**Background**

We inspect and clear crawl spaces and service ducts under old buildings. Today a technician crawls in to push rubble aside, cut old laths and plastic conduit, and fetch small items. We want a radio-controlled tracked robot to do this instead, with a plough, a saw arm and a gripper arm. The operator works from outside by video. We build our own field equipment and need three robots a year.

**Goals**

- Push loose rubble with 24 N, shared evenly over the plough's two sides, and carry the plough clear of the ground when travelling.
- Drive at 0.25 m/s or more on a level floor.
- Saw with a cutting pull of 40 N along the blade. Blades must be sold in any hardware shop and be changed on site without dismantling the saw.
- Pick up 100 g from the floor beside the robot, in pieces up to 40 mm wide, with at least 350 mm of reach from the arm's shoulder.

**Constraints**

- Parked, it fits in 550 x 250 x 350 mm, antennas included, to pass floor hatches.
- At most 5.5 kg, since one person lowers it through the hatch.
- It runs on our 7.4 V lithium packs: 104 x 35 x 24 mm, XT60 plug.
- Indoors, dry, with dust and sawdust.
- A stop button within reach from above cuts every drive. Releasing it must start nothing. Tracks and saw lose power within 0.5 s of losing radio.
- Bought parts and outside work together stay under 3,000 euros a robot.
- Our workshop has lathes, mills, a press brake, welding and printers. Local firms cast, mould, forge, extrude, cut sheet, grind, plate and make circuit boards for us.

The designer's answer:

**What the loads ask**

Three cases size the robot. The plough meets 24 N, at worst at floor level. The blade is pulled with 40 N. The gripper arm holds 100 g at full stretch. At three robots a year no mould or die pays for itself, so the shapes must come from cut and bent sheet, turned bar and printed nylon.

**How long each arm may be**

The gripper arm measures 190 mm from shoulder to wrist. On an arm of that length the 40 N of the cut would ask 7.6 N m, and a strong hobby servo stalls at 3.92. So the saw stands at the front on a link of only 94 mm, and the gripper arm stands at the rear. Both sit on one deck over a low hull.

Geared industrial actuators cost hundreds of euros each, and ten of them would break the budget. I use ten hobby servos in one case size: four of 3.92 N m stall, four of 0.94 and two of 0.54. I rate each at half its stall. One symmetric bracket of 2 mm sheet then serves six joints.

**Hull and tracks in 250 mm of width**

The hull is a tub of 2 mm 5052 aluminium, 124 mm wide, with a bent nose, a bent tail and a flat deck screwed on. Welding would distort such thin sheet and close the hull to service. The track covers bring the width to 224 mm.

The tracks are bought pinned chain, 38 mm wide. A three-stage planetary gearhead in line with the sprocket is some 35 mm long. Of the 60 mm inside each half of the hull, the motor and its tags leave about 24, so it would widen the robot to 246 mm, with almost nothing left of the 250. I spread a three-stage spur train along the hull instead, 44/12 x 44/12 x 54/12 = 60.5:1, which is 22 mm deep with its two steel plates. Brass wheels are pressed onto steel shafts, which turn in bronze bushes. Pillars with spigots in reamed holes keep the plates in line.

The sprocket's pitch radius is 23 mm, so 12 N a track needs 0.28 N m. The drive gives 0.4 rated and 1.2 at stall. At 9000 rpm the robot runs at 0.36 m/s unloaded, and at about 0.27 m/s while it pushes, less what the tracks' own drag takes.

Five wheels a side ride on sprung arms. Wheels, arms and sprockets are powder-printed PA12, which gives spokes and teeth without tools.

**Keeping the push out of the plough servos**

The lift axis is 85 mm above the floor, so 24 N at the lip makes 2.04 N m. The two lift servos stall at 1.88 together. They therefore only lift and lower. When the plough is down, its lower tie rod lies on a stop on the nose, 61.6 mm from the axis, with 2.04 / 0.0616 = 33 N. The stop's ramps point at the axis, so the rod meets them squarely. The servos' shafts are freed of the torque, but keep a side load of about 33 x cos 35° = 27 N between them.

**A saw that leans on its rest**

A disc that cuts 20 mm deep needs more than 40 mm of diameter plus a guard. A U-shank jigsaw blade is 7.5 mm high, leaves 70 mm free, and is a common shop item.

A 4:1 bevel pair drives a crank with 4.5 mm throw, so the stroke is 9 mm at up to 3000 a minute. The blade cuts on the pull only. Averaged over a turn, 40 N x 9 mm / 2π is 0.057 N m, against 0.07 rated at the crank. A steel bar in bronze guides carries the blade. The housing is printed nylon, but the crank's bearings sit in a turned aluminium carrier so that they share one bore.

The blade runs 45 mm from the pitch axis, so the pitch servo holds 1.8 N m plus the head's weight, which is practically its 1.96 N m rating. The pull presses the link onto a rest on the deck and spares the shoulder servo.

An M3 set screw clamps the blade's shank, and a ball under a spring lever is a second catch. Slacken one, press the other, and the blade slides out.

**Torque along the gripper arm**

The axes are 110 and 80 mm apart, and the grip point is 196 mm beyond the wrist, so the reach is 386 mm. I allow 0.19 kg for the forearm and 0.25 kg for wrist and gripper. The shoulder then holds 9.81 x (0.1 x 0.386 + 0.25 x 0.27 + 0.19 x 0.15) = 1.3 N m, plus about 0.04 for the upper arm itself, against 1.96 rated. The elbow needs about 0.74 N m. A 0.94 servo would work there at over three quarters of its stall, so it gets a strong one. The wrist needs about 0.39 against 0.47.

Each fork holds the servo's horn on one cheek and a flanged ball bearing on the other, so the servo's shaft is not overhung. The roll servo has no fork, and carries the gripper on its own bearings. At the turntable a 25 x 37 x 7 bearing takes the tilting moment. The yaw horn floats on its spline and passes only torque.

Two equal gears and parallel links keep the fingers parallel from 0 to 50 mm. The program closes them until the servo draws 0.35 A. That is 0.54 x 0.35 / 1.2 / 2 / 0.03 = 2.6 N on each rubber pad. To hold 100 g, the pads need a friction of 0.98 / (2 x 2.6) = 0.19.

**Power, stop and leads**

If all servos stall they draw 26.4 A, so the 6 V regulator is a 20 A unit with a 30 A peak. Lowered over a rear corner, the gripper arm can cover a stop button there, so each track cover carries one on its rear corner. Wherever the arm points, the rim of one of them lies at least 68 mm from the arm's middle plane, and the gripper, rolled at its worst, reaches only some 55 mm out of it. The two are wired in series. Either drops the relays of every drive, and a holding relay keeps them off until the start button on the tail is pressed. A watchdog drops tracks and saw when no radio frame has come for 0.3 s, and the receiver is set to send none of its own when the radio is lost.

Switches and charge socket sit in a well in the tail, where a wall that the robot backs into cannot strike them. Leads run outside the arms. They pass the gripper arm's shoulder, elbow and wrist on the axis, and a free loop takes up the saw arm's motion.

**Building and opening it**

The gearboxes are built first and slide into the tub from the tail. The deck is fitted out aside and screwed on. Then come plough, saw head, gripper arm, skirts and covers. The belly plate goes on last, from below, with pack and controller on it. Six screws drop it again and lay open pack, fuses and the idlers' nuts.

**Check against the brief**

- Parked size: met. About 500 x 224 mm, and 311 mm to the tip of the whip antenna.
- Mass: about 4.7 kg estimated, over my first budget of 4.1 but inside 5.5 as drawn. Brakes and shoe must share the 0.8 kg that is left. To be weighed.
- Carrying the plough: met. It lifts by 60°, and some 0.15 kg at 0.1 m ask 0.15 N m of the pair's 0.94 rated.
- Push: drive and stop carry 24 N. Grip on the floor must reach 24 / 46 = 0.52 of the weight, which is to be tested. If the hard ABS links slip, they need rubber pads.
- Speed: met by calculation on a level floor. At 0.25 m/s each track can still pull 1.2 x (1 - 0.25 / 0.36) / 0.023 = 16 N, together 0.7 of the weight, against its own drag alone. To be tested.
- Saw: with the link on its rest the 40 N pull is carried by calculation, with the pitch servo at its rating before any shaking. With it, 1.8 + 0.5 = 2.3 N m exceed the 1.96, so as drawn the target is missed. The shoe named below must take the pull off that servo, and then be tested in a cut.
- Blade change: met with U shanks. Blade supply: missed as worded. U shanks are common, but some shops carry only T shanks. The blade clamp must be redrawn for T shanks, which have no hole for the ball, and the change of blade tried again.
- Gripper: 100 g, 50 mm opening and 386 mm reach, met by calculation as drawn. The 100 g must be worked out again with the brakes, and the pick from the floor is to be tested.
- 7.4 V pack: the holder takes its 104 x 35 x 24 mm, and the plug is an XT60. The circuit also counts on 46 A at peak, a protection circuit and a thermistor in the balance lead. Whether your packs have these is still to be confirmed by you.
- Stop and restart lock: built into the circuit, to be tested. Radio loss: the watchdog's 0.3 s and some 0.02 s for the relay make 0.32 of the 0.5 s allowed, to be tested.
- Dust: felt seals the output shafts. The servo board would lie open on the deck, so a printed lid covers it, with a window that each plug fills. Its soldered underside stands 6 mm above the deck, open at the sides, and needs varnish, which the model doesn't call for yet. To be tested, also for the fuses' warmth under the lid.
- Cost: not costed. Hobby servos, bought track and tool-free sheet and printed parts serve it, but the brakes come on top. Bought parts and outside work must be added up against the 3,000 euros before release.
- Three a year: every process suits it.

I accept these weak spots, save where I name a change:

- The plough's walls span 164 mm, while the tracks reach out to 212, so some rubble stays in their way. If you can't work with that, the wings must grow from 84 to 109 mm.
- Lowered over a rear corner, the gripper arm can strike or cover the stop button there. Only the other one is then free.
- The shoulder bears the saw's 40 N only with the link on the rest. Raised, with the head turned fully down, it would need 40 x 0.139 = 5.6 N m. Without a shoe the saw must not cut raised.
- A push on the blade lifts the link off its rest. With the head turned 45° down, the blade's line is 114 mm from the shoulder, so the servo holds only 1.96 / 0.114 = 17 N, plus what the head's weight adds.
- The saw has no shoe to steady the work. It needs one ahead of the blade clamp: with the work drawn against it, the pull closes within the head and spares the pitch servo. That costs some free blade. Its place and its fixing have to be worked out together with the clamp for T shanks.
- Some 37 g go to and fro in the saw. At full speed that makes 0.037 x 314² x 0.0045 = 16 N, of which a third is balanced. The rest shakes the head with about 0.5 N m about the pitch axis, on top of the cut.
- There are no brakes, so the arms sag when power is cut. They could fall on a hand, so each lifting joint needs a brake that closes when power is cut. The brakes' weight has to be worked into torques and mass, and their hold tested.
- Half of stall is a short-time rating, a little above what each servo's resettable fuse holds. The arm should not stay stretched for minutes.

**Arms that can fall, and a saw without a shoe**

The brakes, the saw's shoe and the blade clamp for T shanks are not yet in the model that follows. All three hold up its release.

design.py (build123d, millimetres) builds the pieces and their assembly, and ends with product, the parts list, where each made piece names the folder of its shop programs. Its other words: bodies: what moves as one, the first standing still; joins: how the copies of a body hold; joints: a tree, each at 0 in the pose drawn; stops: copies that meet at the end of a range; loops: pins that close a linkage; couples: gears, screws, belts and cables; springs: their two ends; cables: drawn only; order: each copy with the way it comes from, and how far; show: about six seconds of the product at work; yearly: how many are made in a year; spec: the ratings, loads, sizes and flows of such a product; drives: what moves each axis; tools: tool points with their payload. Part 1 of 5:

FILE: design.py
"""Tracked clearing robot: plough, saw arm and gripper arm. x runs from nose to tail, the left side is -y."""
import math
from collections import defaultdict

from build123d import *


# ---------------------------------------------------------------- sizes
THICK_SHEET, SHEET, MID_SHEET, THIN_SHEET = 3, 2, 1.5, 1    # every bend has an inside radius of one thickness
M2, M25, M3, M4, M6 = 2, 2.5, 3, 4, 6
M2_CLEAR, M25_CLEAR, M3_CLEAR, M4_CLEAR, M6_CLEAR = 2.4, 2.9, 3.4, 4.5, 6.6
M3_CORE, M4_CORE, END_THREAD = 2.5, 3.3, 8
M3_FLOAT, M3_SINK, SHEET_SINK = 4, 2.24 * M3, 6     # a hole that lets its piece find its place; countersinks for ISO 10642 and ISO 7046
CLINCH_D, CLINCH_H, STANDOFF_H = 4.2, 1.5, 8        # M3 clinch nuts and standoffs; no M3 screw holds in less than 3 mm of tapped sheet
M3_INSERT, M4_INSERT, TAPPING, TAPPING_PILOT = 4, 5, 2.9, 2.3      # in the printed pieces
PRESS, LIGHT_PRESS, RUN, PRINT_PLAY = 0.03, 0.02, 0.05, 0.3     # interferences, machined play, printed play
BEARING_PRESS = 0.01                                # N7
LEFT, RIGHT = -1, 1
SIDES = {"left": LEFT, "right": RIGHT}

# Hull, deck, covers
LENGTH, HALF_WIDTH, COVER_TOP, COVER_WIDTH = 380, 112, 100, 48
HULL_HALF, FLOOR_Z, DECK_Z = 62, 16, 68
DECK_TOP, FLOOR_TOP, HULL_INSIDE, COVER_INNER = DECK_Z + SHEET, FLOOR_Z + SHEET, HULL_HALF - SHEET, HALF_WIDTH - COVER_WIDTH
NOSE_X, NOSE_LOW, NOSE_HIGH, CHIN_X, DECK_FRONT, TAIL_X = -3, 39, 62, 18, 14, 378
RIM_INSIDE, RIM_SCREW_Y = 48, 54
DECK_SCREWS_X, COVER_SCREWS_X = (24, 356), (70, 190, 310)
COVER_FOOT = (50, 330)
DECK_HALF, SKIRT_Y = 108.5, 110.9
SKIRT_FRONT, SKIRT_KNEE_Z, SKIRT_TOE_X, SKIRT_LOW = 9, 60, 46, 11
SKIRT_SCREWS = [(x, 102) for x in (26, 138, 250, 362)]
NOSE_SCREWS, TAIL_SCREWS = [(8, 50), (16, 50)], [(368, 26), (368, 54)]
PANEL_X, PANEL_HALF = 362, 35                       # the well in the tail
DECK_WINDOWS_X, DECK_WINDOW = (82, 194, 306), (98, 36)
HATCH_X, HATCH_HALF, BELLY_X, BELLY_HALF, BELLY_Z = (25, 257), 45, (19, 263), 57, FLOOR_Z - MID_SHEET
BELLY_SCREWS = [(x, s * 51) for x in (42, 142, 242) for s in (LEFT, RIGHT)]

# Running gear
TRACK_Y, TRACK_WIDTH, TRACK_LINKS, TRACK_PITCH = 87, 38, 93, 8.5
KNUCKLE_R, GROUSER, GUIDE_HORN = 2, 4, 6            # from the line of the pins
TOOTH_LANE, TOOTH_WIDTH = 13, 3
IDLER, IDLER_R, IDLER_SPOKES, IDLER_WIDTH, IDLER_JOURNAL = (29.7, 30), 24, 10, 28, 8
IDLER_SEAT, TENSION_TRAVEL, AXLE_FLATS = 9, 8, 12
SPROCKET, SPROCKET_TEETH, SPROCKET_WIDTH = (348, 36), 17, 30
SPROCKET_R = SPROCKET_TEETH * TRACK_PITCH / (2 * math.pi)
ROAD_R, ROAD_WIDTH, ROAD_Z = 16, 22, 22
ROAD_X = [92 + 50 * k for k in range(5)]
SWING_REACH, SWING_DROP, SWING_WIDTH, SWING_ANGLE = 20, 6, 9.6, 20
SWING_WEB, SWING_EYE, BUMP_PAD = 8, 13, (19, 24)    # the pad meets the rail this far behind the pivot
PIVOT_D, PIVOT_BORE, PIVOT_FLANGE, PIVOT_PLAY = 7, 4.1, 12, 0.2     # the swing arm's bush
M4_WASHER = (4.3, 9, 0.8)                           # ISO 7089
PIVOT_Z, SHOULDER_D, SHORT_SHOULDER, LONG_SHOULDER = ROAD_Z + SWING_DROP, 5, 10, 25
SPRING_ARM, SPRING_SEAT, SPRING_D, SPRING_WIRE, SPRING_FITTED, SPRING_FREE, SPRING_COILS = 14, 1, 7, 0.7, 16, 19, 5
RAIL_X, RAIL_Z, RAIL_WIDTH, RAIL_HEIGHT, RAIL_POCKET = (58, 298), 43, 10, 8, 7.5
RAIL_SCREWS_X, ROLLER_X, ROLLER_R = (64, 160, 210, 250), (117, 267), 10
RAIL_Y, ROLLER_Z = HULL_HALF + RAIL_WIDTH / 2, RAIL_Z + RAIL_HEIGHT / 2

# Track gearbox, 60.5:1; places along a shaft count outward from the inside of the inner plate
MODULE, PINION_TEETH, WHEEL_TEETH, OUTPUT_TEETH, SHIFT, BACKLASH = 0.6, 12, 44, 54, 0.4, 0.06
STAGE, LAST_STAGE = MODULE * (PINION_TEETH + WHEEL_TEETH) / 2, MODULE * (PINION_TEETH + OUTPUT_TEETH) / 2
SECOND_X, FIRST_X, MOTOR_X = -LAST_STAGE, -LAST_STAGE - STAGE, -LAST_STAGE - 2 * STAGE
BOX_Y, BOX_SPAN = 37.5, 19
BOX_SPACERS, BOX_FOOT_X, BOX_FOOT_Y = [(7, 20), (-46, 17), (-67, -10)], (-60, -30, 0), 28
SPACER_D, PILLAR_SPIGOT, PILLAR_ENTRY = 6, 4.5, 1.3
BOX_WINDOW, MOTOR_WINDOW = ((-40, 0), (9, 20)), 20
WHEEL_HOLES, OUTPUT_HOLES = (5, 5.5, 7.5), (6, 6.8, 9.5)      # count, diameter, radius
SHAFT_SEAL, SEAL_FREE = ((-8, 13.8), (-8, 8)), 2.5  # felt, squeezed to 2 against the tub
BUSH_FLANGE, BUSH_LENGTH, END_PLAY = 0.8, 2.5, 0.1
SMALL_BUSH, LARGE_BUSH = (3, 5, 7), (6, 8, 10)      # bore, seat, flange
FIRST_LAYER, SECOND_LAYER, OUTPUT_LAYER, WHEEL_WIDTH, OUTPUT_WIDTH = 2, 7, 12.3, 4, 5
WHEEL_BORE, OUTPUT_BORE, SHAFT_FLAT, SHAFT_END = 5, 7, 2.4, 58.5
FLAT_START = TRACK_Y - SPROCKET_WIDTH / 2 - BOX_Y
CAN_D, MOTOR_SHAFT, MOTOR_BOSS, MOTOR_HOLES = 27.7, 2.3, 10, 17     # 28 mm can motor, M2.5 holes
MOTOR_PILOT = MOTOR_BOSS + 2 * RUN
DRIVE_CAN, SAW_CAN, TERMINAL_R, TERMINAL_TURN = 32.6, 46, 9, 45
END_CAP, CAP_SEAM, SAW_TAG = 3, 0.4, 7

# Standard servo: its output is the z axis, its long end points to +x
SERVO_L, SERVO_W, SERVO_H, SERVO_MID = 40.6, 19.8, 37.8, 10.1
EAR_Z, EAR_T, EAR_SPAN, EAR_PITCH, EAR_ROW = 26.6, 2.5, 54.4, 48, 10
EAR_TOP = EAR_Z + EAR_T
EAR_HOLES = [(SERVO_MID + i * EAR_PITCH / 2, j * EAR_ROW / 2) for i in (-1, 1) for j in (-1, 1)]
SPLINE_D, SPLINE_TEETH, SPLINE_TOP = 5.9, 25, 42.5  # 25T servo spline
HORN_D, HORN_T, HORN_FACE, HORN_CIRCLE, HORN_CENTRE = 20, 2.5, 44.5, 14, 6.5
HORN_CROSS = [(HORN_CIRCLE / 2 * math.cos(k * math.pi / 2), HORN_CIRCLE / 2 * math.sin(k * math.pi / 2)) for k in range(4)]
HORN_SQUARE = [((x - y) / math.sqrt(2), (x + y) / math.sqrt(2)) for x, y in HORN_CROSS]
LEAD_EXIT = (SERVO_MID - SERVO_L / 2 - 1.5, 0, 4.5)
BRACKET_FLOOR, BRACKET_SPAN, BRACKET_TOP = 15, 58, 9
BRACKET_HOLES = [(SERVO_MID + x, z) for x in (-16, 16) for z in (6.4, 16.3)]
SERVO_SEAMS, SERVO_SEAM = (6, 24), (0.4, 0.3)       # between the three shells of the case; width, depth
NUT_PLATE, NUT_PLATE_WAIST = (6.5, 17), (3.9, 5)
IDLE_CHEEK, CHEEK_W = -5.5, 25
IDLE_BEARING = (3, 8, 4, 4.5, 9.5, 0.9)             # F693; bore, outside, width, over the inner ring, flange and its thickness
IDLE_FACE = IDLE_CHEEK + IDLE_BEARING[5]
IDLE_END, BRACKET_BACK = IDLE_FACE - IDLE_BEARING[2], IDLE_FACE + CLINCH_H
IDLE_SEAT = IDLE_BEARING[1] - BEARING_PRESS
JOINT_MID, JOINT_HALF = (HORN_FACE + IDLE_CHEEK) / 2, (HORN_FACE - IDLE_CHEEK) / 2
AXIS_Z = DECK_TOP + BRACKET_FLOOR

# Plough
LIFT_X, LIFT_GAP, LEVER = 27, 1, 33
PLATE_Y = LIFT_GAP + HORN_FACE
PLATE_FRONT, PLATE_LEG, PLATE_R, PLATE_KNEES = -36, 18, 12, (33, 22)
PLATE_TAB_Z, PLATE_TAB = (9, 28), 17
TIE_RODS, TIE_ROD_D = [(-26, 87), (-25, 52)], 5
MOUNT_SCREWS = [(x, y) for x in (20, 40) for y in (-12, 12)]
PLOUGH_X, PLOUGH_Z, SWEEP, WING_LENGTH, WING_HEIGHT, WING_DEPTH = -66, 7, 13, 84, 41, 38
WING_SCREW_AT, WING_SCREW_OFF = 39, 8               # along the wing; above and ahead of its corner
FIN_FRONT, FIN_TOP, FIN_SCREW = -104, 42, (-74, 26)
PLOUGH_STOP_HALF, PLOUGH_STOP_Z, PLOUGH_STOP_SCREWS = 24, (41, 55), [(y, 49) for y in (-12, 12)]
PLOUGH_DOWN, PLOUGH_UP = -2.9, 60                   # lowered, the lip skims the floor

# Saw arm; on the head x runs along the blade from the pitch axis, y to the left, z up
SAW_SHOULDER_X, SAW_LINK, SAW_LINK_ANGLE, SAW_ANGLE = 129.5, 94, 30, 28
LINK_SCREWS = [(x, y) for x in (32, SAW_LINK - 32) for y in (-5, 5)]
SAW_REST_X, SAW_REST_HALF, SAW_REST_SCREWS = (72, 88), 20, [(80, y) for y in (-9, 9)]
TRAY_X, TRAY_HALF, TRAY_TAB, TRAY_TAB_TOP = (-47, 97), 22, (14.5, 22), 27
TRAY_TOP = BRACKET_FLOOR + SHEET
TONGUE_NECK, TONGUE_HEAD = (5, 5), (2.5, 10)        # the motor's leads are tied to it; length, width
TIE_X, TIE_W, TIE_T, TIE_SLOT = -21.5, 2.5, 1, (4, 3.5)
SADDLE, SADDLE_SQUEEZE = (8, 26, 11), 0.7           # rubber under the motor
STRAP_X, STRAP_WAIST, STRAP_HALF, SIDE_TOP, FOOT_HALF = (40.5, 68), 45, 22.5, 41, 31
FOOT_SCREWS = [(x, s * 27) for x in (47, 62) for s in (-1, 1)]
STRAP_PAD, STRAP_PAD_FITTED = (19, 24, 2), 1.6      # rubber under the strap's roof
SIDE_SCREW = (85, 30)
CASE_X, CASE_HALF, CASE_TOP, CASE_CHAMFER, NECK_D, BARREL_X, BARREL_D = (21, 97), 19, 55, 4, 25, 34, 36
CASE_LUGS, CASE_LUG, LUG_HALF, CASE_RIB, CASE_BEAD_Z = [(27, 56), (91, 56)], 4.5, 7, (4, 0.8), 47
CASE_SCREWS = CASE_LUGS + [(26.5, 23), (91, 22)]
STRAP_TOP = CASE_TOP + STRAP_PAD_FITTED + MID_SHEET
SAW_AXIS_Z, SAW_MOTOR_X, RING_D, RING_BACK, RING_WALL = 37, 8, 32, 7, 4
SPIGOT_D, SPIGOT, COLLAR_D, COLLAR, COLLAR_FLAT, RING_NOSE = 12, 4, 16, 4, 6.1, 16.4
PINION_BEARING = (5, 9, 3, 6, 10.2, 0.6)            # MF95
HUB_SWELL = 0.01                                    # comes off the pinion's hub, which grows by it as it is pressed on the motor's shaft
BEVEL_MODULE, BEVEL_PINION, BEVEL_WHEEL, BEVEL_FACE = 0.6, 12, 48, 4
CRANK_X, THROW, CRANK_D, CRANK_PIN, CRANK_PIN_LENGTH, ROLLER_D = 41.4, 4.5, 14, 3, 10, 5
CRANK_FACE, WHEEL_BACK, CRANK_BACK, CRANK_BEARINGS = 1.8, 5.8, 8.5, (8.8, 17)       # from the saw's middle plane
WEIGHT_R, WEIGHT_HUB_R = 15.5, 8                    # the counterweight
CRANK_BEARING = (4, 11, 4, 6, 12.5, 1)              # F694
CARRIER_D, CARRIER_SCREWS_R = 26, 10
BAR_Z, BAR_H, BAR_T, BAR_END, YOKE_HALF = 45, 8, 3, 122, 5
BAR_SLOTS_X, BAR_SLOT_H = (57.5, 78), 4.2
GUIDES_X, GUIDE, GUIDE_CORNER = (60, 84), (8, 3.5, 13), 1.5
WIPER_X, WIPER, WIPER_SQUEEZE = 93.5, (2, 8, 13), 0.3
BLADE_X, BLADE_H, BLADE_T, BLADE_PITCH, BLADE_HOLE_X, BLADE_HOLE = (113, 193), 7.5, 1, 1.2, 118, 3.2      # U shank
CLAMP_X, CLAMP_Z, CLAMP_T, CLAMP_LIP, CLAMP_SCREW_X = (103, 123), (31.5, 52), 4.15, 2.5, 107.5
BLADE_SCREW_X, BLADE_SCREW_LENGTH, CLAMP_STEP_Z = 119, 4, 39.2
BAR_TAPER = (8, 1.2)                                # the bar's nose passes under the blade's screw; length, drop
BALL_D, BALL_WINDOW = 4, 3.6
LEVER_PIVOT, LEVER_SWING, LEVER_SLEEVE, THUMB_TIP = (113.5, 37.5), 25, (4.8, 7, 1.6), (116, 18)
STOP_PIN, STOP_PIN_LENGTH, STOP_PIN_R, STOP_PIN_ANGLE = 2.5, 6, 6, -35
CLAMP_EYE, EYE_WIRE, EYE_R_COIL, EYE_TURN, EYE_PITCH, EYE_PRELOAD = (106.5, 48), 0.8, 2.5, 802, 0.9, 25      # the clamp's spring: wound less than it sits, so its legs spread and shut the lever
EYE_LEGS, EYE_BOW, EYE_HOOK_R, EYE_HOLE = (5, 7.5), (6, 88), 1.6, 1       # bow: radius, angle
EYE_TAIL = (60, 1.5)                                # the first hook's end is bent over behind the clamp: angle, length

# Gripper arm
ARM_X, TURNTABLE_TOP, TURNTABLE_D, TURNTABLE_T = 259, 100.5, 76, 3
YAW_X, YAW_BEARING, YAW_RING_D, YAW_POSTS_R = ARM_X + SERVO_MID, (25, 37, 7), 64, 27   # 6805 bearing
YAW_LANDS = (28.8, 33.4)                            # over the inner ring, and inside the outer
YAW_BOSS_D, YAW_FLANGE, HORN_FLOAT, HORN_PILOT, DRIVER_HOLE = 44, 3, 0.5, 3, 6.5
SPACER_H, YAW_LIP, YAW_LIP_D, YAW_NIP = 16.5, 1, 34.5, 0.1  # the bearing stands proud of its seat by the nip, so that the cap clamps it
CIRCLIP_GROOVE, CIRCLIP_T, CIRCLIP_BACK, CIRCLIP_LUG = (23.9, 1.3), 1.2, 3, 4.4     # DIN 471, 25 x 1.2
YAW_HORN_Z, YAW_BEARING_Z = DECK_TOP - EAR_Z + HORN_FACE + HORN_FLOAT, DECK_TOP + SPACER_H + SHEET
YAW_CAP_SCREWS = [(YAW_POSTS_R * math.cos(k * math.pi / 2), YAW_POSTS_R * math.sin(k * math.pi / 2)) for k in range(4)]
YAW_POSTS = [(i * YAW_POSTS_R / math.sqrt(2), j * YAW_POSTS_R / math.sqrt(2)) for i in (-1, 1) for j in (-1, 1)]
SHOULDER_FORK, ELBOW_FORK, FOREARM, WRIST_ANGLE = 46, 64, 80, 11
ARM_Z, ELBOW_X = TURNTABLE_TOP + BRACKET_FLOOR, ARM_X + SHOULDER_FORK + ELBOW_FORK
FORK_MARK_X, FORK_MARK_Y, FORK_MARK = (SHOULDER_FORK - 12, ELBOW_FORK - 26), 5, 2.4
FORK_SCREWS = [(y, JOINT_MID + z) for y in (-6, 6) for z in (-17, 17)]
SPINE_Y, SPINE_Z = (-6, 22), (-12, 104)
REST_X, REST_HALF, REST_HEIGHT, REST_SCREWS_Y = 339, 31, 60, (-16, 16)
WRIST_WEB, WRIST_CHEEK_X, ROLL_X = 33, (16, 46), 42
ROLL_Z = BRACKET_FLOOR - WRIST_WEB
CAMERA_Y, CAMERA_X, CAMERA_Z, CAMERA_SIZE, CAMERA_HOLES = 2, 62, 11, 20, [(-6, -3), (2, 5)]
# Gripper: x forward from the roll horn, y to the left, z up
GRIP_MODULE, GRIP_TEETH, GRIP_X, GRIP_CRANK, GRIP_ANGLE, GRIP_SHUT, GRIP_OPEN = 1, 24, 32, 30, 10, 2, 60
GRIP_Y = GRIP_MODULE * GRIP_TEETH / 2
IDLE_X, IDLE_Y, LINK_W, EYE_R = 52, 4.6, 6, 4.2
GRIP_HORN_Z, GRIP_GEAR_T, BASE_Z = 3.5, 3, (-3, 0.5)
GRIP_LINK_Z, GRIP_EAR_Z = GRIP_HORN_Z + GRIP_GEAR_T, GRIP_HORN_Z - HORN_FACE + EAR_TOP
PIVOT_FACE = GRIP_LINK_Z - 0.2
YOKE_INSIDE, YOKE_H, YOKE_LEG, YOKE_SCREWS = 20, 18, 18, [(8.5, -2), (14.5, -2)]
FINGER_LENGTH, FINGER_H, PAD_H, PAD_LENGTH, RIB_PITCH = 61.5, 10, 15, 21, 3
PAD_T, PAD_STEM, PAD_TOE, PAD_GROOVE = 2, 31, 1, (0.9, 0.25)    # the toe-in, in degrees, takes up the play of the pins; width and depth of a groove
JAW_T, JAW_RIB = 2.5, 5                             # the plate behind the pad, and the rib along its back
PAD_Y = -GRIP_Y - GRIP_CRANK * math.sin(math.radians(GRIP_SHUT))
LINK_SLEEVE, GEAR_SLEEVE = (4.8, 7, 2.4), (6.5, 8, 8.2)     # hole, flange, length

# Electrics
BATTERY_X, BATTERY, HOLDER_SCREWS_X, HOLDER_SCREW_Y = 80, (104, 35, 24), (-30, 30), 27
PAD_FREE, PAD_FITTED = 5, 3.5                       # foam under the pack
CONTROLLER_X, CONTROLLER, SERVO_BOARD_AT, SERVO_BOARD = 202, (104, 84), (202, 0), (54, 60)
BOARD_T, BOARD_INSET, BOARD_HOLE = 1.6, 4, 3.2
LID_TOP, LID_WALL = 7.4, 1.2                        # the servo board's lid, from the board's underside
TRANSMITTER_X, REGULATOR_X, RECEIVER_X, UNITS_Y, UNIT_SCREWS = 103, 138, 172, -39, (-8, 8)
TRANSMITTER, REGULATOR, ANTENNA = (36, 14, 36), (28, 14, 38), 121
WHIP_AT = (162, 40)
TAIL_PANEL = {"Saw switch": (-23, 42, 12), "Start button": (0, 46, 7), "Master switch": (23, 53, 6), "Charge socket": (23, 33, 12)}     # y, z, thread; out of the saw's reach
SAW_SWITCH_BODY, MASTER_BODY, START_BODY, STOP_BODY, CHARGE_BODY = (28, 16, 18), (13, 8, 10), (9, 9, 10), (16, 16, 18), 10
STOP_AT, STOP_THREAD = (364, 80), 16                # on top of the right cover, and mirrored on the left one; open to a hand from above
STOP_LEAD_X, STOP_LEAD_Y, STOP_LEAD_Z, SMALL_GROMMET = 342, 42, 80, (3, 6)      # where its leads pass the deck and the cover's wall; bore, hole
GROMMETS, GROMMET_HOLE, GROMMET_BORE = [(208, 39), (240, -39), (205, -39)], 12, 9
P_CLIP_AT, P_CLIP_BORE, P_CLIP_WIDTH, P_CLIP_REACH = (236, 32), 8, 9, 10    # holds the gripper arm's leads
SMALL_CLIP_BORE, SAW_CLIP_AT, SPINE_CLIP_AT, WRIST_CLIP_AT = 6, (122, 32), (FOREARM / 2, 18), (27, -20)
SOCKETS = {"battery": (-46, -12), "balance": (-47, 10), "charge": (-16, 2), "regulator": (13, -31), "saw": (24, 35), "left motor": (46, -6), "right motor": (46, 12.5), "switches": (47, -25),
           "receiver": (25, -37), "transmitter": (37, -37), "servo board": (-10, 36), "servo supply": (-21, 0), "servo bus": (10, 25.5)}      # on the two boards
SERVO_HEADERS, PLUG_HEIGHT = [(-2, 4.2 * (k - 4.5)) for k in range(10)], 6
SERVO_AMPS, GRIP_HEADER = (2.5, 3.5, 3.5, 2.5, 1.2, 1.2, 3.5, 3.5, 2.5, 2.5), 5      # at stall, header by header
PACK_WIRE, POWER_WIRE, THICK_WIRE, WIRE, CORE = 3.8, 3, 2.2, 1.8, 1.2       # over the insulation of 4, 2.5, 1, 0.5 and 0.34 mm2
SLEEVE_D, SLEEVE_BORE, SLEEVE_LENGTH, SLEEVE_TILT = 11, 7.5, 34, 9
LEAD_Y = 34                                         # where the leads pass the gripper arm's joints


# ---------------------------------------------------------------- features
def sin(degrees):
    return math.sin(math.radians(degrees))


def cos(degrees):
    return math.cos(math.radians(degrees))


def block(xs, ys, zs, mode=Mode.ADD):
    """A box between two values on each axis."""
    with Locations((sum(xs) / 2, sum(ys) / 2, sum(zs) / 2)):
        Box(*(abs(b - a) for a, b in (xs, ys, zs)), mode=mode)


def rods(points, way, d, length, mode=Mode.ADD):
    """Cylinders that start at the points and run along way."""
    with Locations(*[Plane(p, z_dir=way) for p in points]):
        Cylinder(d / 2, length, align=(Align.CENTER, Align.CENTER, Align.MIN), mode=mode)


def holes(points, way, d, depth):
    rods(points, way, d, depth, Mode.SUBTRACT)


def outline(points, corner=0):
    """A face from its corners; a third number is that corner's own radius."""
    face = Face(Wire.make_polygon([p[:2] for p in points]))
    face = face if face.normal_at().Z > 0 else Face(Wire.make_polygon([p[:2] for p in points[::-1]]))
    for p in points:
        if radius := p[2] if len(p) > 2 else corner:
            face = face.fillet_2d(radius, [min(face.vertices(), key=lambda v: math.hypot(v.X - p[0], v.Y - p[1]))])
    return face


def oblong(xs, ys, corner):
    return outline([(xs[0], ys[0]), (xs[1], ys[0]), (xs[1], ys[1]), (xs[0], ys[1])], corner)


def folded(points, t):
    """The section of a bent sheet: one face runs through the points, the metal lies on its left."""
    ways = [(Vector(b) - Vector(a)).normalized() for a, b in zip(points, points[1:])]
    near, far = [], []
    for p, a, b in zip(points, [ways[0], *ways], [*ways, ways[-1]]):
        turn, shift = a.cross(b).Z, Vector(-a.Y - b.Y, a.X + b.X) * (t / (1 + a.dot(b)))
        radii = (0, 0) if abs(turn) < 1e-9 else (2 * t, t) if turn > 0 else (t, 2 * t)
        near.append((*p, radii[0]))
        far.append((p[0] + shift.X, p[1] + shift.Y, radii[1]))
    return outline(near + far[::-1])


def channel(half, low, high, t):
    """The section of a U that stands on its web."""
    return folded([(-half, high), (-half, low), (half, low), (half, high)], t)


def along_x(face, x0, x1, mode=Mode.ADD):
    """Extrudes a face that is drawn in y and z."""
    extrude(Plane.YZ.offset(x0) * face, amount=x1 - x0, dir=(1, 0, 0), mode=mode)


def along_y(face, y0, y1, mode=Mode.ADD):
    """Extrudes a face that is drawn in x and z."""
    extrude(Plane.XZ.offset(-y0) * face, amount=y1 - y0, dir=(0, 1, 0), mode=mode)


def along_z(face, z0, z1, mode=Mode.ADD):
    extrude(Plane.XY.offset(z0) * face, amount=z1 - z0, dir=(0, 0, 1), mode=mode)


def turn(profile, mode=Mode.ADD):
    """Revolves (radius, z) corners about z."""
    revolve(Plane.XZ * outline(profile), Axis.Z, mode=mode)


def ring(bore, d, z0, z1, edge=0.2):
    """The profile of a ring with broken edges."""
    a, b = bore / 2, d / 2
    return [(a + edge, z0), (b - edge, z0), (b, z0 + edge), (b, z1 - edge), (b - edge, z1), (a + edge, z1), (a, z1 - edge), (a, z0 + edge)]


def tip_radius(module, teeth, shift=0):
    return module * (teeth / 2 + 1 + shift)


def flank(module, teeth, shift, backlash):
    """(radius, angle from the tooth's middle) up a 20 degree involute, from root to tip."""
    pitch, involute = module * teeth / 2, lambda a: math.tan(a) - a
    base, root, tip = pitch * cos(20), pitch - module * (1.25 - shift), tip_radius(module, teeth, shift)
    half = (module * (math.pi / 2 + 2 * shift * math.tan(math.radians(20))) - backlash) / (2 * pitch) + involute(math.radians(20))
    low = max(root, base)
    curve = [(r, half - involute(math.acos(base / r))) for r in (low + (tip - low) * f for f in (0, 0.1, 0.3, 0.6, 1))]
    return [(root, curve[0][1])] + curve if root < base else curve


def cut_teeth(module, teeth, shift, z0, z1, backlash=BACKLASH):
    """Cuts the gaps of a spur gear, with a tooth on +x."""
    polar, step = lambda r, a: (r * math.cos(a), r * math.sin(a)), 2 * math.pi / teeth
    side = flank(module, teeth, shift, backlash)
    one, other = [polar(r, a) for r, a in side], [polar(r, step - a) for r, a in side]
    with BuildSketch() as gap:
        with BuildLine():
            for points in (one, other):
                Spline(*points[-5:])
                if len(points) > 5:
                    Line(*points[:2])
            ThreePointArc(one[0], polar(side[0][0], step / 2), other[0])
            Polyline(one[-1], polar(side[-1][0] + module, step / 2), other[-1])
        make_face()
    with BuildSketch() as gaps:
        with PolarLocations(0, teeth):
            add(gap.sketch)
    along_z(gaps.sketch, z0, z1, Mode.SUBTRACT)


def board_holes(size):
    return [(i * (size[0] / 2 - BOARD_INSET), j * (size[1] / 2 - BOARD_INSET)) for i in (-1, 1) for j in (-1, 1)]


def mirrored(part):
    with BuildPart() as other:
        add(part)
        mirror(about=Plane.XZ, mode=Mode.REPLACE)
    return other.part


X, Y, Z = Vector(1, 0, 0), Vector(0, 1, 0), Vector(0, 0, 1)
BOX_FEET = [(SPROCKET[0] + x, s * BOX_FOOT_Y) for x in BOX_FOOT_X for s in (LEFT, RIGHT)]
HOLDER_SCREWS = [(BATTERY_X + x, s * HOLDER_SCREW_Y) for x in HOLDER_SCREWS_X for s in (LEFT, RIGHT)]
CONTROLLER_POSTS = [(CONTROLLER_X + x, y) for x, y in board_holes(CONTROLLER)]
SERVO_BOARD_POSTS = [(SERVO_BOARD_AT[0] + x, SERVO_BOARD_AT[1] + y) for x, y in board_holes(SERVO_BOARD)]
UNIT_HOLES = [(x + dx, UNITS_Y) for x in (TRANSMITTER_X, REGULATOR_X, RECEIVER_X) for dx in UNIT_SCREWS]
RIM_SCREWS = [(x, s * RIM_SCREW_Y) for x in DECK_SCREWS_X + COVER_SCREWS_X for s in (LEFT, RIGHT)]
SAW_BRACKET_HOLES = [(x, JOINT_MID - z) for x, z in BRACKET_HOLES]
DECK_NUTS = (MOUNT_SCREWS + [(SAW_SHOULDER_X + x, y) for x, y in SAW_BRACKET_HOLES] + [(REST_X, y) for y in REST_SCREWS_Y]
             + [(x, s * y) for x, y in SKIRT_SCREWS for s in (LEFT, RIGHT)] + SAW_REST_SCREWS + [WHIP_AT, P_CLIP_AT, SAW_CLIP_AT])


# ---------------------------------------------------------------- hull
def make_hull_tub():
    relief = 2 * SHEET + 1
    side = [(CHIN_X + 1, FLOOR_Z), (TAIL_X, FLOOR_Z), (TAIL_X, DECK_Z), (DECK_FRONT, DECK_Z), (DECK_FRONT, DECK_Z - relief), (NOSE_X + 3, DECK_Z - relief),
            (NOSE_X, NOSE_HIGH), (NOSE_X, NOSE_LOW), (CHIN_X - 4, FLOOR_Z + relief), (CHIN_X + 1, FLOOR_Z + relief)]
    with BuildPart() as tub:
        along_x(folded([(-RIM_INSIDE, DECK_Z), (-HULL_HALF, DECK_Z), (-HULL_HALF, FLOOR_Z), (HULL_HALF, FLOOR_Z), (HULL_HALF, DECK_Z), (RIM_INSIDE, DECK_Z)], SHEET), NOSE_X, TAIL_X)
        along_y(outline(side), -HULL_HALF, HULL_HALF, Mode.INTERSECT)
        with BuildSketch() as slots:                # the idler's tension slot, and the way in for the output shaft
            with Locations(IDLER):
                SlotCenterToCenter(TENSION_TRAVEL, M6_CLEAR)
            SlotCenterPoint((TAIL_X, SPROCKET[1]), SPROCKET, LARGE_BUSH[1] + 1)
        along_y(slots.sketch, -HULL_HALF, HULL_HALF, Mode.SUBTRACT)
        for spots, d in (([(x - SWING_REACH, PIVOT_Z) for x in ROAD_X], PIVOT_BORE), ([(x, ROLLER_Z) for x in RAIL_SCREWS_X], CLINCH_D), (NOSE_SCREWS + TAIL_SCREWS, M3_CLEAR)):
            holes([(x, -HULL_HALF, z) for x, z in spots], Y, d, 2 * HULL_HALF)
        holes([(x, y, DECK_Z) for x, y in RIM_SCREWS], -Z, CLINCH_D, SHEET)
        for spots, d in ((BOX_FEET, M3_CLEAR), (BELLY_SCREWS, CLINCH_D)):
            holes([(x, y, FLOOR_Z) for x, y in spots], Z, d, SHEET)
        along_z(oblong(HATCH_X, (-HATCH_HALF, HATCH_HALF), 2), FLOOR_Z, FLOOR_TOP, Mode.SUBTRACT)
    return tub.part


def make_belly_plate():
    """Carries pack and controller: with six screws out it drops, and pack, fuses, plugs and the idlers' nuts lie open."""
    with BuildPart() as plate:
        along_z(oblong(BELLY_X, (-BELLY_HALF, BELLY_HALF), 4), BELLY_Z, FLOOR_Z)
        for spots, d in ((BELLY_SCREWS + HOLDER_SCREWS, M3_CLEAR), (CONTROLLER_POSTS, CLINCH_D)):
            holes([(x, y, BELLY_Z) for x, y in spots], Z, d, MID_SHEET)
    return plate.part


def make_nose():
    face_half, tab_half, reach = HULL_INSIDE - 2 * SHEET - 1, 7, NOSE_SCREWS[-1][0] + 5
    tab_z = NOSE_SCREWS[0][1]
    with BuildPart() as nose:
        along_y(folded([(DECK_FRONT - 1, DECK_Z - 0.5), (NOSE_X, NOSE_HIGH), (NOSE_X, NOSE_LOW), (CHIN_X - 1, FLOOR_Z)], SHEET), -HULL_INSIDE + 0.3, HULL_INSIDE - 0.3)
        for s in (LEFT, RIGHT):                     # corner reliefs
            ends = [(NOSE_X - 1, NOSE_LOW - 4.63), (NOSE_X + 6.64, NOSE_LOW + 2.02), (NOSE_X + 6.64, NOSE_HIGH - 1.6), (NOSE_X + 4.2, NOSE_HIGH + 5.5), (NOSE_X - 1, NOSE_HIGH + 5.5)]
            along_y(outline(ends), *sorted((s * face_half, s * HULL_INSIDE)), Mode.SUBTRACT)
        along_z(folded([(reach, HULL_INSIDE), (NOSE_X, HULL_INSIDE), (NOSE_X, -HULL_INSIDE), (reach, -HULL_INSIDE)], SHEET), tab_z - tab_half, tab_z + tab_half)
        holes([(x, -HULL_INSIDE, z) for x, z in NOSE_SCREWS], Y, CLINCH_D, 2 * HULL_INSIDE)
        holes([(NOSE_X, y, z) for y, z in PLOUGH_STOP_SCREWS], X, CLINCH_D, SHEET)
    return nose.part


def make_tail():
    """The switches stand in its well, between the tub's floor and the deck, where nothing that the robot backs into reaches them."""
    reach, face_half = TAIL_SCREWS[0][0] - 6, HULL_INSIDE - 2 * SHEET - 1
    half = [(PANEL_X, PANEL_HALF), (TAIL_X, PANEL_HALF), (TAIL_X, HULL_INSIDE), (reach, HULL_INSIDE)]
    with BuildPart() as tail:
        along_z(folded([(x, -y) for x, y in half[::-1]] + half, SHEET), FLOOR_TOP + 0.2, DECK_Z - SHEET - 0.2)
        for s in (LEFT, RIGHT):
            for zs in ((FLOOR_TOP, FLOOR_TOP + 3), (DECK_Z - 5, DECK_Z)):       # clear of the tub's bends
                block((reach, TAIL_X), (s * face_half, s * HULL_INSIDE), zs, Mode.SUBTRACT)
            holes([(x, s * HULL_INSIDE, z) for x, z in TAIL_SCREWS], -s * Y, CLINCH_D, SHEET)
        for y, z, d in TAIL_PANEL.values():
            holes([(PANEL_X, y, z)], -X, d + 0.2, SHEET)
    return tail.part


def make_deck():
    yaw_ears = [(YAW_X - y, x) for x, y in EAR_HOLES]
    plain = RIM_SCREWS + UNIT_HOLES + yaw_ears + [(YAW_X + x, y) for x, y in YAW_POSTS]
    with BuildPart() as deck:
        with BuildSketch(Plane.XY.offset(DECK_Z)):
            add(outline([(0, -DECK_HALF), (LENGTH, -DECK_HALF), (LENGTH, DECK_HALF), (0, DECK_HALF), (0, HULL_HALF), (DECK_FRONT, HULL_HALF), (DECK_FRONT, -HULL_HALF), (0, -HULL_HALF)], 1))
            with Locations(*[(x, s * (TRACK_Y - 3)) for x in DECK_WINDOWS_X for s in (LEFT, RIGHT)]):
                RectangleRounded(*DECK_WINDOW, 6, mode=Mode.SUBTRACT)
            with Locations((YAW_X, SERVO_MID)):
                RectangleRounded(SERVO_W + 0.8, SERVO_L + 0.8, 0.5, mode=Mode.SUBTRACT)
            with Locations((YAW_X, LEAD_EXIT[0] + 1.6)):        # lets the servo's lead through
                RectangleRounded(5.2, 4, 1, mode=Mode.SUBTRACT)
            for spots, d in ((plain, M3_CLEAR), (DECK_NUTS + SERVO_BOARD_POSTS, CLINCH_D), (GROMMETS, GROMMET_HOLE), ([(STOP_LEAD_X, s * STOP_LEAD_Y) for s in (LEFT, RIGHT)], SMALL_GROMMET[1])):
                with Locations(*spots):
                    Circle(d / 2, mode=Mode.SUBTRACT)
        extrude(amount=SHEET)
    return deck.part


def make_track_cover():
    """Drawn on the right side, still without its stop button."""
    t, inner, notch = THIN_SHEET, COVER_INNER, 2.5
    with BuildPart() as cover:
        along_x(folded([(HALF_WIDTH, DECK_TOP), (HALF_WIDTH, COVER_TOP), (inner, COVER_TOP), (inner, DECK_TOP + t), (RIM_INSIDE, DECK_TOP + t)], t), t + 0.5, LENGTH - t - 0.5)
        for xs in ((0, COVER_FOOT[0]), (COVER_FOOT[1], LENGTH)):
            block(xs, (RIM_INSIDE, inner + t), (DECK_TOP, DECK_TOP + notch), Mode.SUBTRACT)
        for xs in ((notch, COVER_FOOT[0] - 1.5), (COVER_FOOT[1] + 1.5, LENGTH - notch)):
            block(xs, (inner, inner + t), (DECK_TOP, DECK_TOP + notch))
        for xs in ((0, notch), (LENGTH - notch, LENGTH)):       # corner reliefs
            block(xs, (inner, HALF_WIDTH), (COVER_TOP - notch, COVER_TOP), Mode.SUBTRACT)
        along_y(folded([(LENGTH, DECK_TOP), (LENGTH, COVER_TOP), (0, COVER_TOP), (0, DECK_TOP)], t), inner + notch, HALF_WIDTH - notch)
        for xs in ((0, t), (LENGTH - t, LENGTH)):
            block(xs, (inner, HALF_WIDTH), (DECK_TOP, COVER_TOP - notch))
        holes([(x, RIM_SCREW_Y, DECK_TOP) for x in COVER_SCREWS_X], Z, M3_CLEAR, t)
    return cover.part


def make_right_track_cover():
    """It carries a stop button in its stiff rear corner."""
    with BuildPart() as cover:
        add(make_track_cover())
        holes([(*STOP_AT, COVER_TOP)], -Z, STOP_THREAD + 0.2, THIN_SHEET)
        holes([(STOP_LEAD_X, COVER_INNER, STOP_LEAD_Z)], Y, SMALL_GROMMET[1], THIN_SHEET)
    return cover.part


def make_left_track_cover():
    return mirrored(make_right_track_cover())


def make_right_skirt():
    top, flange_y = DECK_TOP + THIN_SHEET, SKIRT_SCREWS[0][1] - 5
    with BuildPart() as skirt:
        along_x(folded([(SKIRT_Y, SKIRT_LOW), (SKIRT_Y, top), (flange_y, top)], THIN_SHEET), SKIRT_FRONT, TAIL_X)
        along_y(outline([(SKIRT_FRONT, top), (SKIRT_FRONT, SKIRT_KNEE_Z, 2), (SKIRT_TOE_X, SKIRT_LOW, 2), (TAIL_X, SKIRT_LOW, 2), (TAIL_X, top)]), flange_y, SKIRT_Y, Mode.INTERSECT)
        holes([(x, y, top) for x, y in SKIRT_SCREWS], -Z, M3_CLEAR, THIN_SHEET)
    return skirt.part


def make_left_skirt():
    return mirrored(make_right_skirt())


# ---------------------------------------------------------------- running gear
def track_pins():
    """The pins of the closed track in x and z, starting at the back of the sprocket."""
    wheels = [(*SPROCKET, SPROCKET_R), (ROLLER_X[0], ROLLER_Z, ROLLER_R + KNUCKLE_R), (*IDLER, IDLER_R + KNUCKLE_R), (ROAD_X[-1], ROAD_Z, ROAD_R + KNUCKLE_R), (*SPROCKET, SPROCKET_R)]
    leave = [(math.atan2(b[1] - a[1], b[0] - a[0]) - math.acos((a[2] - b[2]) / math.dist(a[:2], b[:2]))) % math.tau for a, b in zip(wheels, wheels[1:])]
    path = [(x + r * math.cos(a), z + r * math.sin(a)) for (x, z, r), a0, a1 in zip(wheels, [0, *leave], [*leave, math.tau]) for a in (a0 + (a1 - a0) * k / 90 for k in range(91))]
    line = Wire.make_polygon(path[:-1])
    return line.positions([k / TRACK_LINKS for k in range(TRACK_LINKS)])


def make_track():
    """Pinned links with grousers, guide horns and two rows of windows for the sprocket."""
    pins = track_pins()
    links = [Location((a + b) / 2, math.degrees(math.atan2((b - a).Y, (b - a).X))) for a, b in zip(pins, pins[1:] + pins[:1])]
    half, lane = TRACK_PITCH / 2 - 1, TOOTH_WIDTH / 2 + 0.7
    shoe = outline([(-half, 1.2), (half, 1.2), (half, -1.3), (1.6, -1.3), (1, -GROUSER), (-1, -GROUSER), (-1.6, -1.3), (-half, -1.3)])
    horn = outline([(-1.9, 1), (1.9, 1), (0.7, GUIDE_HORN), (-0.7, GUIDE_HORN)])
    with BuildPart() as link:
        for y0, y1 in ((-TRACK_WIDTH / 2 + 0.8, -TOOTH_LANE - lane), (lane - TOOTH_LANE, TOOTH_LANE - lane), (TOOTH_LANE + lane, TRACK_WIDTH / 2 - 0.8)):
            along_z(shoe, y0, y1)
        along_z(horn, -2, 2)
    with BuildPart() as track:
        with Locations(*pins):
            Cylinder(KNUCKLE_R, TRACK_WIDTH)
        with Locations(*links):
            add(link.part)
    return track.part


def make_idler():
    half, gap, rim, hub_r, recess_r = IDLER_WIDTH / 2, 4, 4, 11, 7
    with BuildPart() as idler:
        for s in (-1, 1):
            turn([(IDLER_R - rim, s * gap), (IDLER_R - 1, s * gap), (IDLER_R, s * (gap + 1)), (IDLER_R, s * (half - 2)), (IDLER_R - 1.5, s * (half - 2)), (IDLER_R - 1.5, s * half), (IDLER_R - rim, s * half)])
            with BuildSketch() as spokes:
                with PolarLocations((hub_r + IDLER_R - rim) / 2, IDLER_SPOKES):
                    Rectangle(IDLER_R - rim - hub_r + 2, 2)
            along_z(spokes.sketch, *sorted((s * (gap + 1), s * (half - 1))))
        with BuildSketch() as ribs:
            with PolarLocations(IDLER_R - 1.2, 2 * IDLER_SPOKES):
                Rectangle(2, 2)
        along_z(ribs.sketch, half - 2.5, half - 0.3)
        turn(ring(IDLER_JOURNAL + PRINT_PLAY, 2 * hub_r, -half, half, 0.5))
        holes([(0, 0, IDLER_SEAT)], Z, 2 * recess_r, half)
    return idler.part


AXLE_FLANGE = TRACK_Y - IDLER_WIDTH / 2 - HULL_HALF - 0.2
AXLE_END = TRACK_Y + IDLER_SEAT - HULL_HALF + 0.2
AXLE_STUD, AXLE_THREAD, RELIEF, RELIEF_R = 12, 9, 2, 2.3
IDLER_AXLE = [(0, -AXLE_STUD), (RELIEF_R, -AXLE_STUD), (M6 / 2, 0.7 - AXLE_STUD), (M6 / 2, -RELIEF), (RELIEF_R, -RELIEF), (RELIEF_R, 0), (6.5, 0),
              (7, 0.5), (7, AXLE_FLANGE - 0.5), (6.5, AXLE_FLANGE), (IDLER_JOURNAL / 2, AXLE_FLANGE),
              (IDLER_JOURNAL / 2, AXLE_END - 0.4), (IDLER_JOURNAL / 2 - 0.4, AXLE_END), (0, AXLE_END)]


def tapped_end(z, way, d, core, depth):
    """A blind thread in the end of a shaft, with the drill's run-out and point."""
    floor = z + way * (depth + 2.5)
    turn([(0, z), (d / 2, z), (d / 2, z + way * depth), (core / 2, z + way * depth), (core / 2, floor), (0, floor + way * 0.3 * core)], Mode.SUBTRACT)


def make_idler_axle():
    with BuildPart() as axle:
        turn(IDLER_AXLE)
        tapped_end(AXLE_END, -1, M4, M4_CORE, AXLE_THREAD)
        for s in (-1, 1):                           # a spanner holds it here while the track is tensioned
            block((s * AXLE_FLATS / 2, s * AXLE_FLATS), (-AXLE_FLATS, AXLE_FLATS), (0, AXLE_FLANGE), Mode.SUBTRACT)
    return axle.part


def make_sprocket():
    half, drum_r, shaft_end = SPROCKET_WIDTH / 2, SPROCKET_R - GUIDE_HORN - 1, BOX_Y + SHAFT_END - TRACK_Y
    with BuildPart() as sprocket:
        turn(ring(M3_CLEAR, 2 * drum_r, -half, half, 0.5))
        with BuildSketch() as teeth:
            Circle(SPROCKET_R + 2.4)
            Circle(drum_r - 1, mode=Mode.SUBTRACT)
            with PolarLocations(SPROCKET_R, SPROCKET_TEETH):
                Circle(KNUCKLE_R + 0.05, mode=Mode.SUBTRACT)
                add(outline([(-0.8, -1.88), (3, -4.3), (3, 4.3), (-0.8, 1.88)]), mode=Mode.SUBTRACT)
        for z in (-TOOTH_LANE, TOOTH_LANE):
            along_z(teeth.sketch, z - TOOTH_WIDTH / 2, z + TOOTH_WIDTH / 2)
        with BuildSketch() as seat:
            Circle(LARGE_BUSH[0] / 2 + 0.05)
            Rectangle(2 * SHAFT_FLAT + 0.1, 8, mode=Mode.INTERSECT)
        along_z(seat.sketch, -half, shaft_end, Mode.SUBTRACT)
        holes([(0, 0, shaft_end + 3)], Z, 8, half)
        with PolarLocations(10.2, 6):
            Cylinder(3.5, SPROCKET_WIDTH, mode=Mode.SUBTRACT)
    return sprocket.part


def make_swing_arm():
    """Hanging free, its toe lies on the rail. At full bump the flat of its horn does, right over the axle, so that a knock goes past pivot and spring."""
    stop, toe = RAIL_Z - PIVOT_Z, 7
    pad = [tuple(Vector(x, stop).rotate(Axis.Z, -SWING_ANGLE))[:2] for x in BUMP_PAD]
    with BuildPart() as arm:
        with BuildSketch() as side:
            add(outline([(-6, -1), (-toe - 1, stop - 2), (-toe - 1, stop), (-toe + 1, stop), (toe + 1, SPRING_SEAT, 1), (SWING_REACH - 0.5, SPRING_SEAT, 1), *pad,
                         (SWING_REACH + 5, -SWING_DROP - 1), (SWING_REACH, -SWING_DROP - 5), (0, -6)]))
            Circle(SWING_EYE / 2)
            with Locations((SWING_REACH, -SWING_DROP)):
                Circle(5.5)
        along_z(side.sketch, -SWING_WEB / 2, SWING_WEB / 2)
        rods([(SWING_REACH, -SWING_DROP, -SWING_WIDTH / 2)], Z, 10, SWING_WIDTH)
        rods([(SPRING_ARM, SPRING_SEAT, 0)], Y, SPRING_D - 2 * SPRING_WIRE - 0.8, 3)
        holes([(0, 0, -SWING_WEB / 2)], Z, PIVOT_D + PRINT_PLAY, SWING_WEB)
        holes([(SWING_REACH, -SWING_DROP, -SWING_WIDTH / 2)], Z, M4_INSERT, SWING_WIDTH)
    return arm.part


PIVOT_SEAT, PIVOT_END = (RAIL_Y - HULL_HALF + s * (SWING_WEB / 2 + PIVOT_PLAY) for s in (-1, 1))
PIVOT_BUSH = [(PIVOT_BORE / 2, 0), (PIVOT_FLANGE / 2, 0), (PIVOT_FLANGE / 2, PIVOT_SEAT), (PIVOT_D / 2, PIVOT_SEAT), (PIVOT_D / 2, PIVOT_END - 0.3), (PIVOT_D / 2 - 0.3, PIVOT_END), (PIVOT_BORE / 2, PIVOT_END)]


def make_pivot_bush():
    """The swing arm turns on it. A screw through the tub's wall draws it tight, and its flange spreads that force and the wheel's moment over the sheet."""
    return revolved(PIVOT_BUSH)


def make_suspension_spring():
    with BuildPart() as spring:
        turn([(SPRING_D / 2 - SPRING_WIRE, 0), (SPRING_D / 2, 0), (SPRING_D / 2, SPRING_FITTED), (SPRING_D / 2 - SPRING_WIRE, SPRING_FITTED)])
    return spring.part


SPRINGS_X = [x - SWING_REACH + SPRING_ARM for x in ROAD_X]
POCKET_DEPTH = PIVOT_Z + SPRING_SEAT + SPRING_FITTED - RAIL_Z


def make_spring_rail():
    with BuildPart() as rail:
        block(RAIL_X, (-RAIL_WIDTH / 2, RAIL_WIDTH / 2), (0, RAIL_HEIGHT))
        holes([(x, 0, 0) for x in SPRINGS_X], Z, RAIL_POCKET, POCKET_DEPTH)
        for xs, d in ((RAIL_SCREWS_X, M3_CLEAR), (ROLLER_X, M4)):
            holes([(x, -RAIL_WIDTH / 2, RAIL_HEIGHT / 2) for x in xs], Y, d, RAIL_WIDTH)
    return rail.part


HUB_IN = RAIL_Y + SWING_WIDTH / 2 + 0.2 - TRACK_Y
HUB_OUT = HUB_IN + LONG_SHOULDER - 0.4
RETURN_ROLLER = ring(SHOULDER_D + 2 * RUN, 2 * ROLLER_R, 0, SHORT_SHOULDER - 0.4, 0.4)

def revolved(profile):
    with BuildPart() as piece:
        turn(profile)
    return piece.part


def make_road_wheel():
    half, gap, web, rim_r, hub_r = ROAD_WIDTH / 2, 3, 2, ROAD_R - 2, 5
    with BuildPart() as wheel:
        turn(ring(SHOULDER_D + PRINT_PLAY, 2 * hub_r, HUB_IN, HUB_OUT, 0.4))
        for s in (-1, 1):                           # two dished halves, with the guide horns between them
            turn([(hub_r - 1, s * gap), (ROAD_R, s * gap, 0.5), (ROAD_R, s * half, 0.5), (rim_r, s * half), (rim_r, s * (gap + web), 1), (hub_r - 1, s * (gap + web))])
        with PolarLocations((hub_r + rim_r) / 2 - 0.5, 6):
            Cylinder(2.5, ROAD_WIDTH, mode=Mode.SUBTRACT)
    return wheel.part


def make_return_roller():
    return revolved(RETURN_ROLLER)


# ---------------------------------------------------------------- track gearbox
def gearbox_holes(motor):
    with BuildSketch() as cut:
        for spots, d in (([(0, 0)], LARGE_BUSH[1]), ([(FIRST_X, 0), (SECOND_X, 0)], SMALL_BUSH[1]), (BOX_SPACERS, PILLAR_SPIGOT)):
            with Locations(*spots):
                Circle(d / 2)
        add(oblong(*BOX_WINDOW, 4))
        with Locations((MOTOR_X, 0)):
            Circle((MOTOR_PILOT if motor else MOTOR_WINDOW) / 2)
            if motor:
                with GridLocations(1, MOTOR_HOLES, 1, 2):
                    Circle(M25_CLEAR / 2)
    return cut.sketch


def gearbox_outline(low, corner):
    (back, top), (mid, _), (front, _) = BOX_SPACERS
    return outline([(front - 4.5, low, corner), (back + 4.5, low, corner), (back + 4.5, top + 4.5, 4), (mid - 4, top + 4.5, 6), (front - 4.5, 6, 6)])


def make_gearbox_outer_plate():
    with BuildPart() as plate:
        along_z(gearbox_outline(-14.5, 4), 0, MID_SHEET)
        along_z(gearbox_holes(False), 0, MID_SHEET, Mode.SUBTRACT)
    return plate.part


def make_right_gearbox_plate():
    low, foot = FLOOR_TOP - SPROCKET[1], BOX_FOOT_Y - BOX_Y
    with BuildPart() as plate:
        along_x(folded([(foot - 5, low), (0, low), (0, 30)], MID_SHEET), -80, 20)
        along_y(gearbox_outline(low, 0), foot - 5, 0, Mode.INTERSECT)
        along_y(gearbox_holes(True), -MID_SHEET, 0, Mode.SUBTRACT)
        holes([(x, foot, low) for x in BOX_FOOT_X], Z, CLINCH_D, MID_SHEET)
    return plate.part


def make_left_gearbox_plate():
    return mirrored(make_right_gearbox_plate())


def bush_profile(bore, seat, flange):
    r = (seat + PRESS) / 2
    return [(bore / 2, -BUSH_LENGTH), (r - 0.2, -BUSH_LENGTH), (r, 0.4 - BUSH_LENGTH), (r, 0), (flange / 2, 0), (flange / 2, BUSH_FLANGE), (bore / 2, BUSH_FLANGE)]


def make_small_bush():
    return revolved(bush_profile(*SMALL_BUSH))


def make_large_bush():
    return revolved(bush_profile(*LARGE_BUSH))


def stepped(start, steps, edge=0.3):
    """The profile of a shaft from (diameter, up to z) steps, chamfered at both ends; a small step up is a cone that leads into a press fit."""
    points, z = [], start
    for d, end in steps:
        if points and 0 < d / 2 - points[-1][0] < edge:
            points[-1] = (points[-1][0], z - 1)
        points, z = points + [(d / 2, z), (d / 2, end)], end
    (first, _), (last, _) = points[0], points[-1]
    return [(0, start), (first - edge, start), (first, start + edge), *points[1:-1], (last, z - edge), (last - edge, z), (0, z)]


INNER_STOP, OUTER_STOP, JOURNAL = BUSH_FLANGE + END_PLAY, BOX_SPAN - BUSH_FLANGE - END_PLAY, SMALL_BUSH[0] - RUN
PINION_D = 2 * tip_radius(MODULE, PINION_TEETH, SHIFT)
FIRST_PINION, SECOND_PINION = (FIRST_LAYER + WHEEL_WIDTH, SECOND_LAYER + WHEEL_WIDTH + 0.8), (SECOND_LAYER + WHEEL_WIDTH, OUTER_STOP)
FIRST_SHAFT = stepped(-2, [(JOURNAL, INNER_STOP), (WHEEL_BORE + PRESS, FIRST_PINION[0]), (PINION_D, FIRST_PINION[1]), (4.5, OUTER_STOP), (JOURNAL, BOX_SPAN + 2)])
SECOND_SHAFT = stepped(-2, [(JOURNAL, INNER_STOP), (4.5, SECOND_LAYER), (WHEEL_BORE + PRESS, SECOND_PINION[0]), (PINION_D, SECOND_PINION[1]), (JOURNAL, BOX_SPAN + 2)])
OUTPUT_SHAFT = stepped(-2, [(LARGE_BUSH[0] - RUN, INNER_STOP), (OUTPUT_BORE - 0.1, OUTPUT_LAYER), (OUTPUT_BORE + PRESS, OUTPUT_LAYER + OUTPUT_WIDTH), (9, OUTER_STOP), (LARGE_BUSH[0] - RUN, SHAFT_END)])
MOTOR_PINION = ring(MOTOR_SHAFT - LIGHT_PRESS, PINION_D, 0, WHEEL_WIDTH + 1)
GEAR_WHEEL = ring(WHEEL_BORE, 2 * tip_radius(MODULE, WHEEL_TEETH, -SHIFT), 0, WHEEL_WIDTH)
OUTPUT_WHEEL = ring(OUTPUT_BORE, 2 * tip_radius(MODULE, OUTPUT_TEETH, -SHIFT), 0, OUTPUT_WIDTH)
SPACER = stepped(0, [(SPACER_D, SPACER_H)])
PILLAR = stepped(-PILLAR_ENTRY, [(PILLAR_SPIGOT - LIGHT_PRESS, 0), (SPACER_D, BOX_SPAN), (PILLAR_SPIGOT - LIGHT_PRESS, BOX_SPAN + PILLAR_ENTRY)])


def geared(profile, teeth, shift, span, lightening=None):
    with BuildPart() as gear:
        turn(profile)
        cut_teeth(MODULE, teeth, shift, *span)
        if lightening:
            count, d, radius = lightening
            holes([(radius * cos(360 * k / count), radius * sin(360 * k / count), 0) for k in range(count)], Z, d, span[1])
    return gear.part


def make_motor_pinion():
    return geared(MOTOR_PINION, PINION_TEETH, SHIFT, (0, WHEEL_WIDTH + 1))


def make_first_shaft():
    return geared(FIRST_SHAFT, PINION_TEETH, SHIFT, FIRST_PINION)


def make_second_shaft():
    return geared(SECOND_SHAFT, PINION_TEETH, SHIFT, SECOND_PINION)


def make_gear_wheel():
    return geared(GEAR_WHEEL, WHEEL_TEETH, -SHIFT, (0, WHEEL_WIDTH), WHEEL_HOLES)


def make_output_wheel():
    return geared(OUTPUT_WHEEL, OUTPUT_TEETH, -SHIFT, (0, OUTPUT_WIDTH), OUTPUT_HOLES)


def make_output_shaft():
    with BuildPart() as shaft:
        turn(OUTPUT_SHAFT)
        for s in (-1, 1):
            block((s * SHAFT_FLAT, s * 4), (-4, 4), (FLAT_START, SHAFT_END), Mode.SUBTRACT)
        tapped_end(SHAFT_END, -1, M3, M3_CORE, END_THREAD)
    return shaft.part


def tapped_post(profile):
    low, high = profile[0][1], profile[-1][1]
    with BuildPart() as post:
        turn(profile)
        holes([(0, 0, low)], Z, M3_CORE, high - low)
        holes([(0, 0, low), (0, 0, high - END_THREAD)], Z, M3, END_THREAD)
    return post.part


def make_spacer():
    return tapped_post(SPACER)


def make_gearbox_pillar():
    """Its spigots stand in reamed holes, and so bring the bushes of the two plates into line."""
    return tapped_post(PILLAR)


def make_shaft_seal():
    """Shuts the tub's slot round the output shaft."""
    with BuildPart() as seal:
        with BuildSketch():
            add(oblong(*SHAFT_SEAL, 2))
            Circle(LARGE_BUSH[1] / 2, mode=Mode.SUBTRACT)
        extrude(amount=SEAL_FREE)
    return seal.part
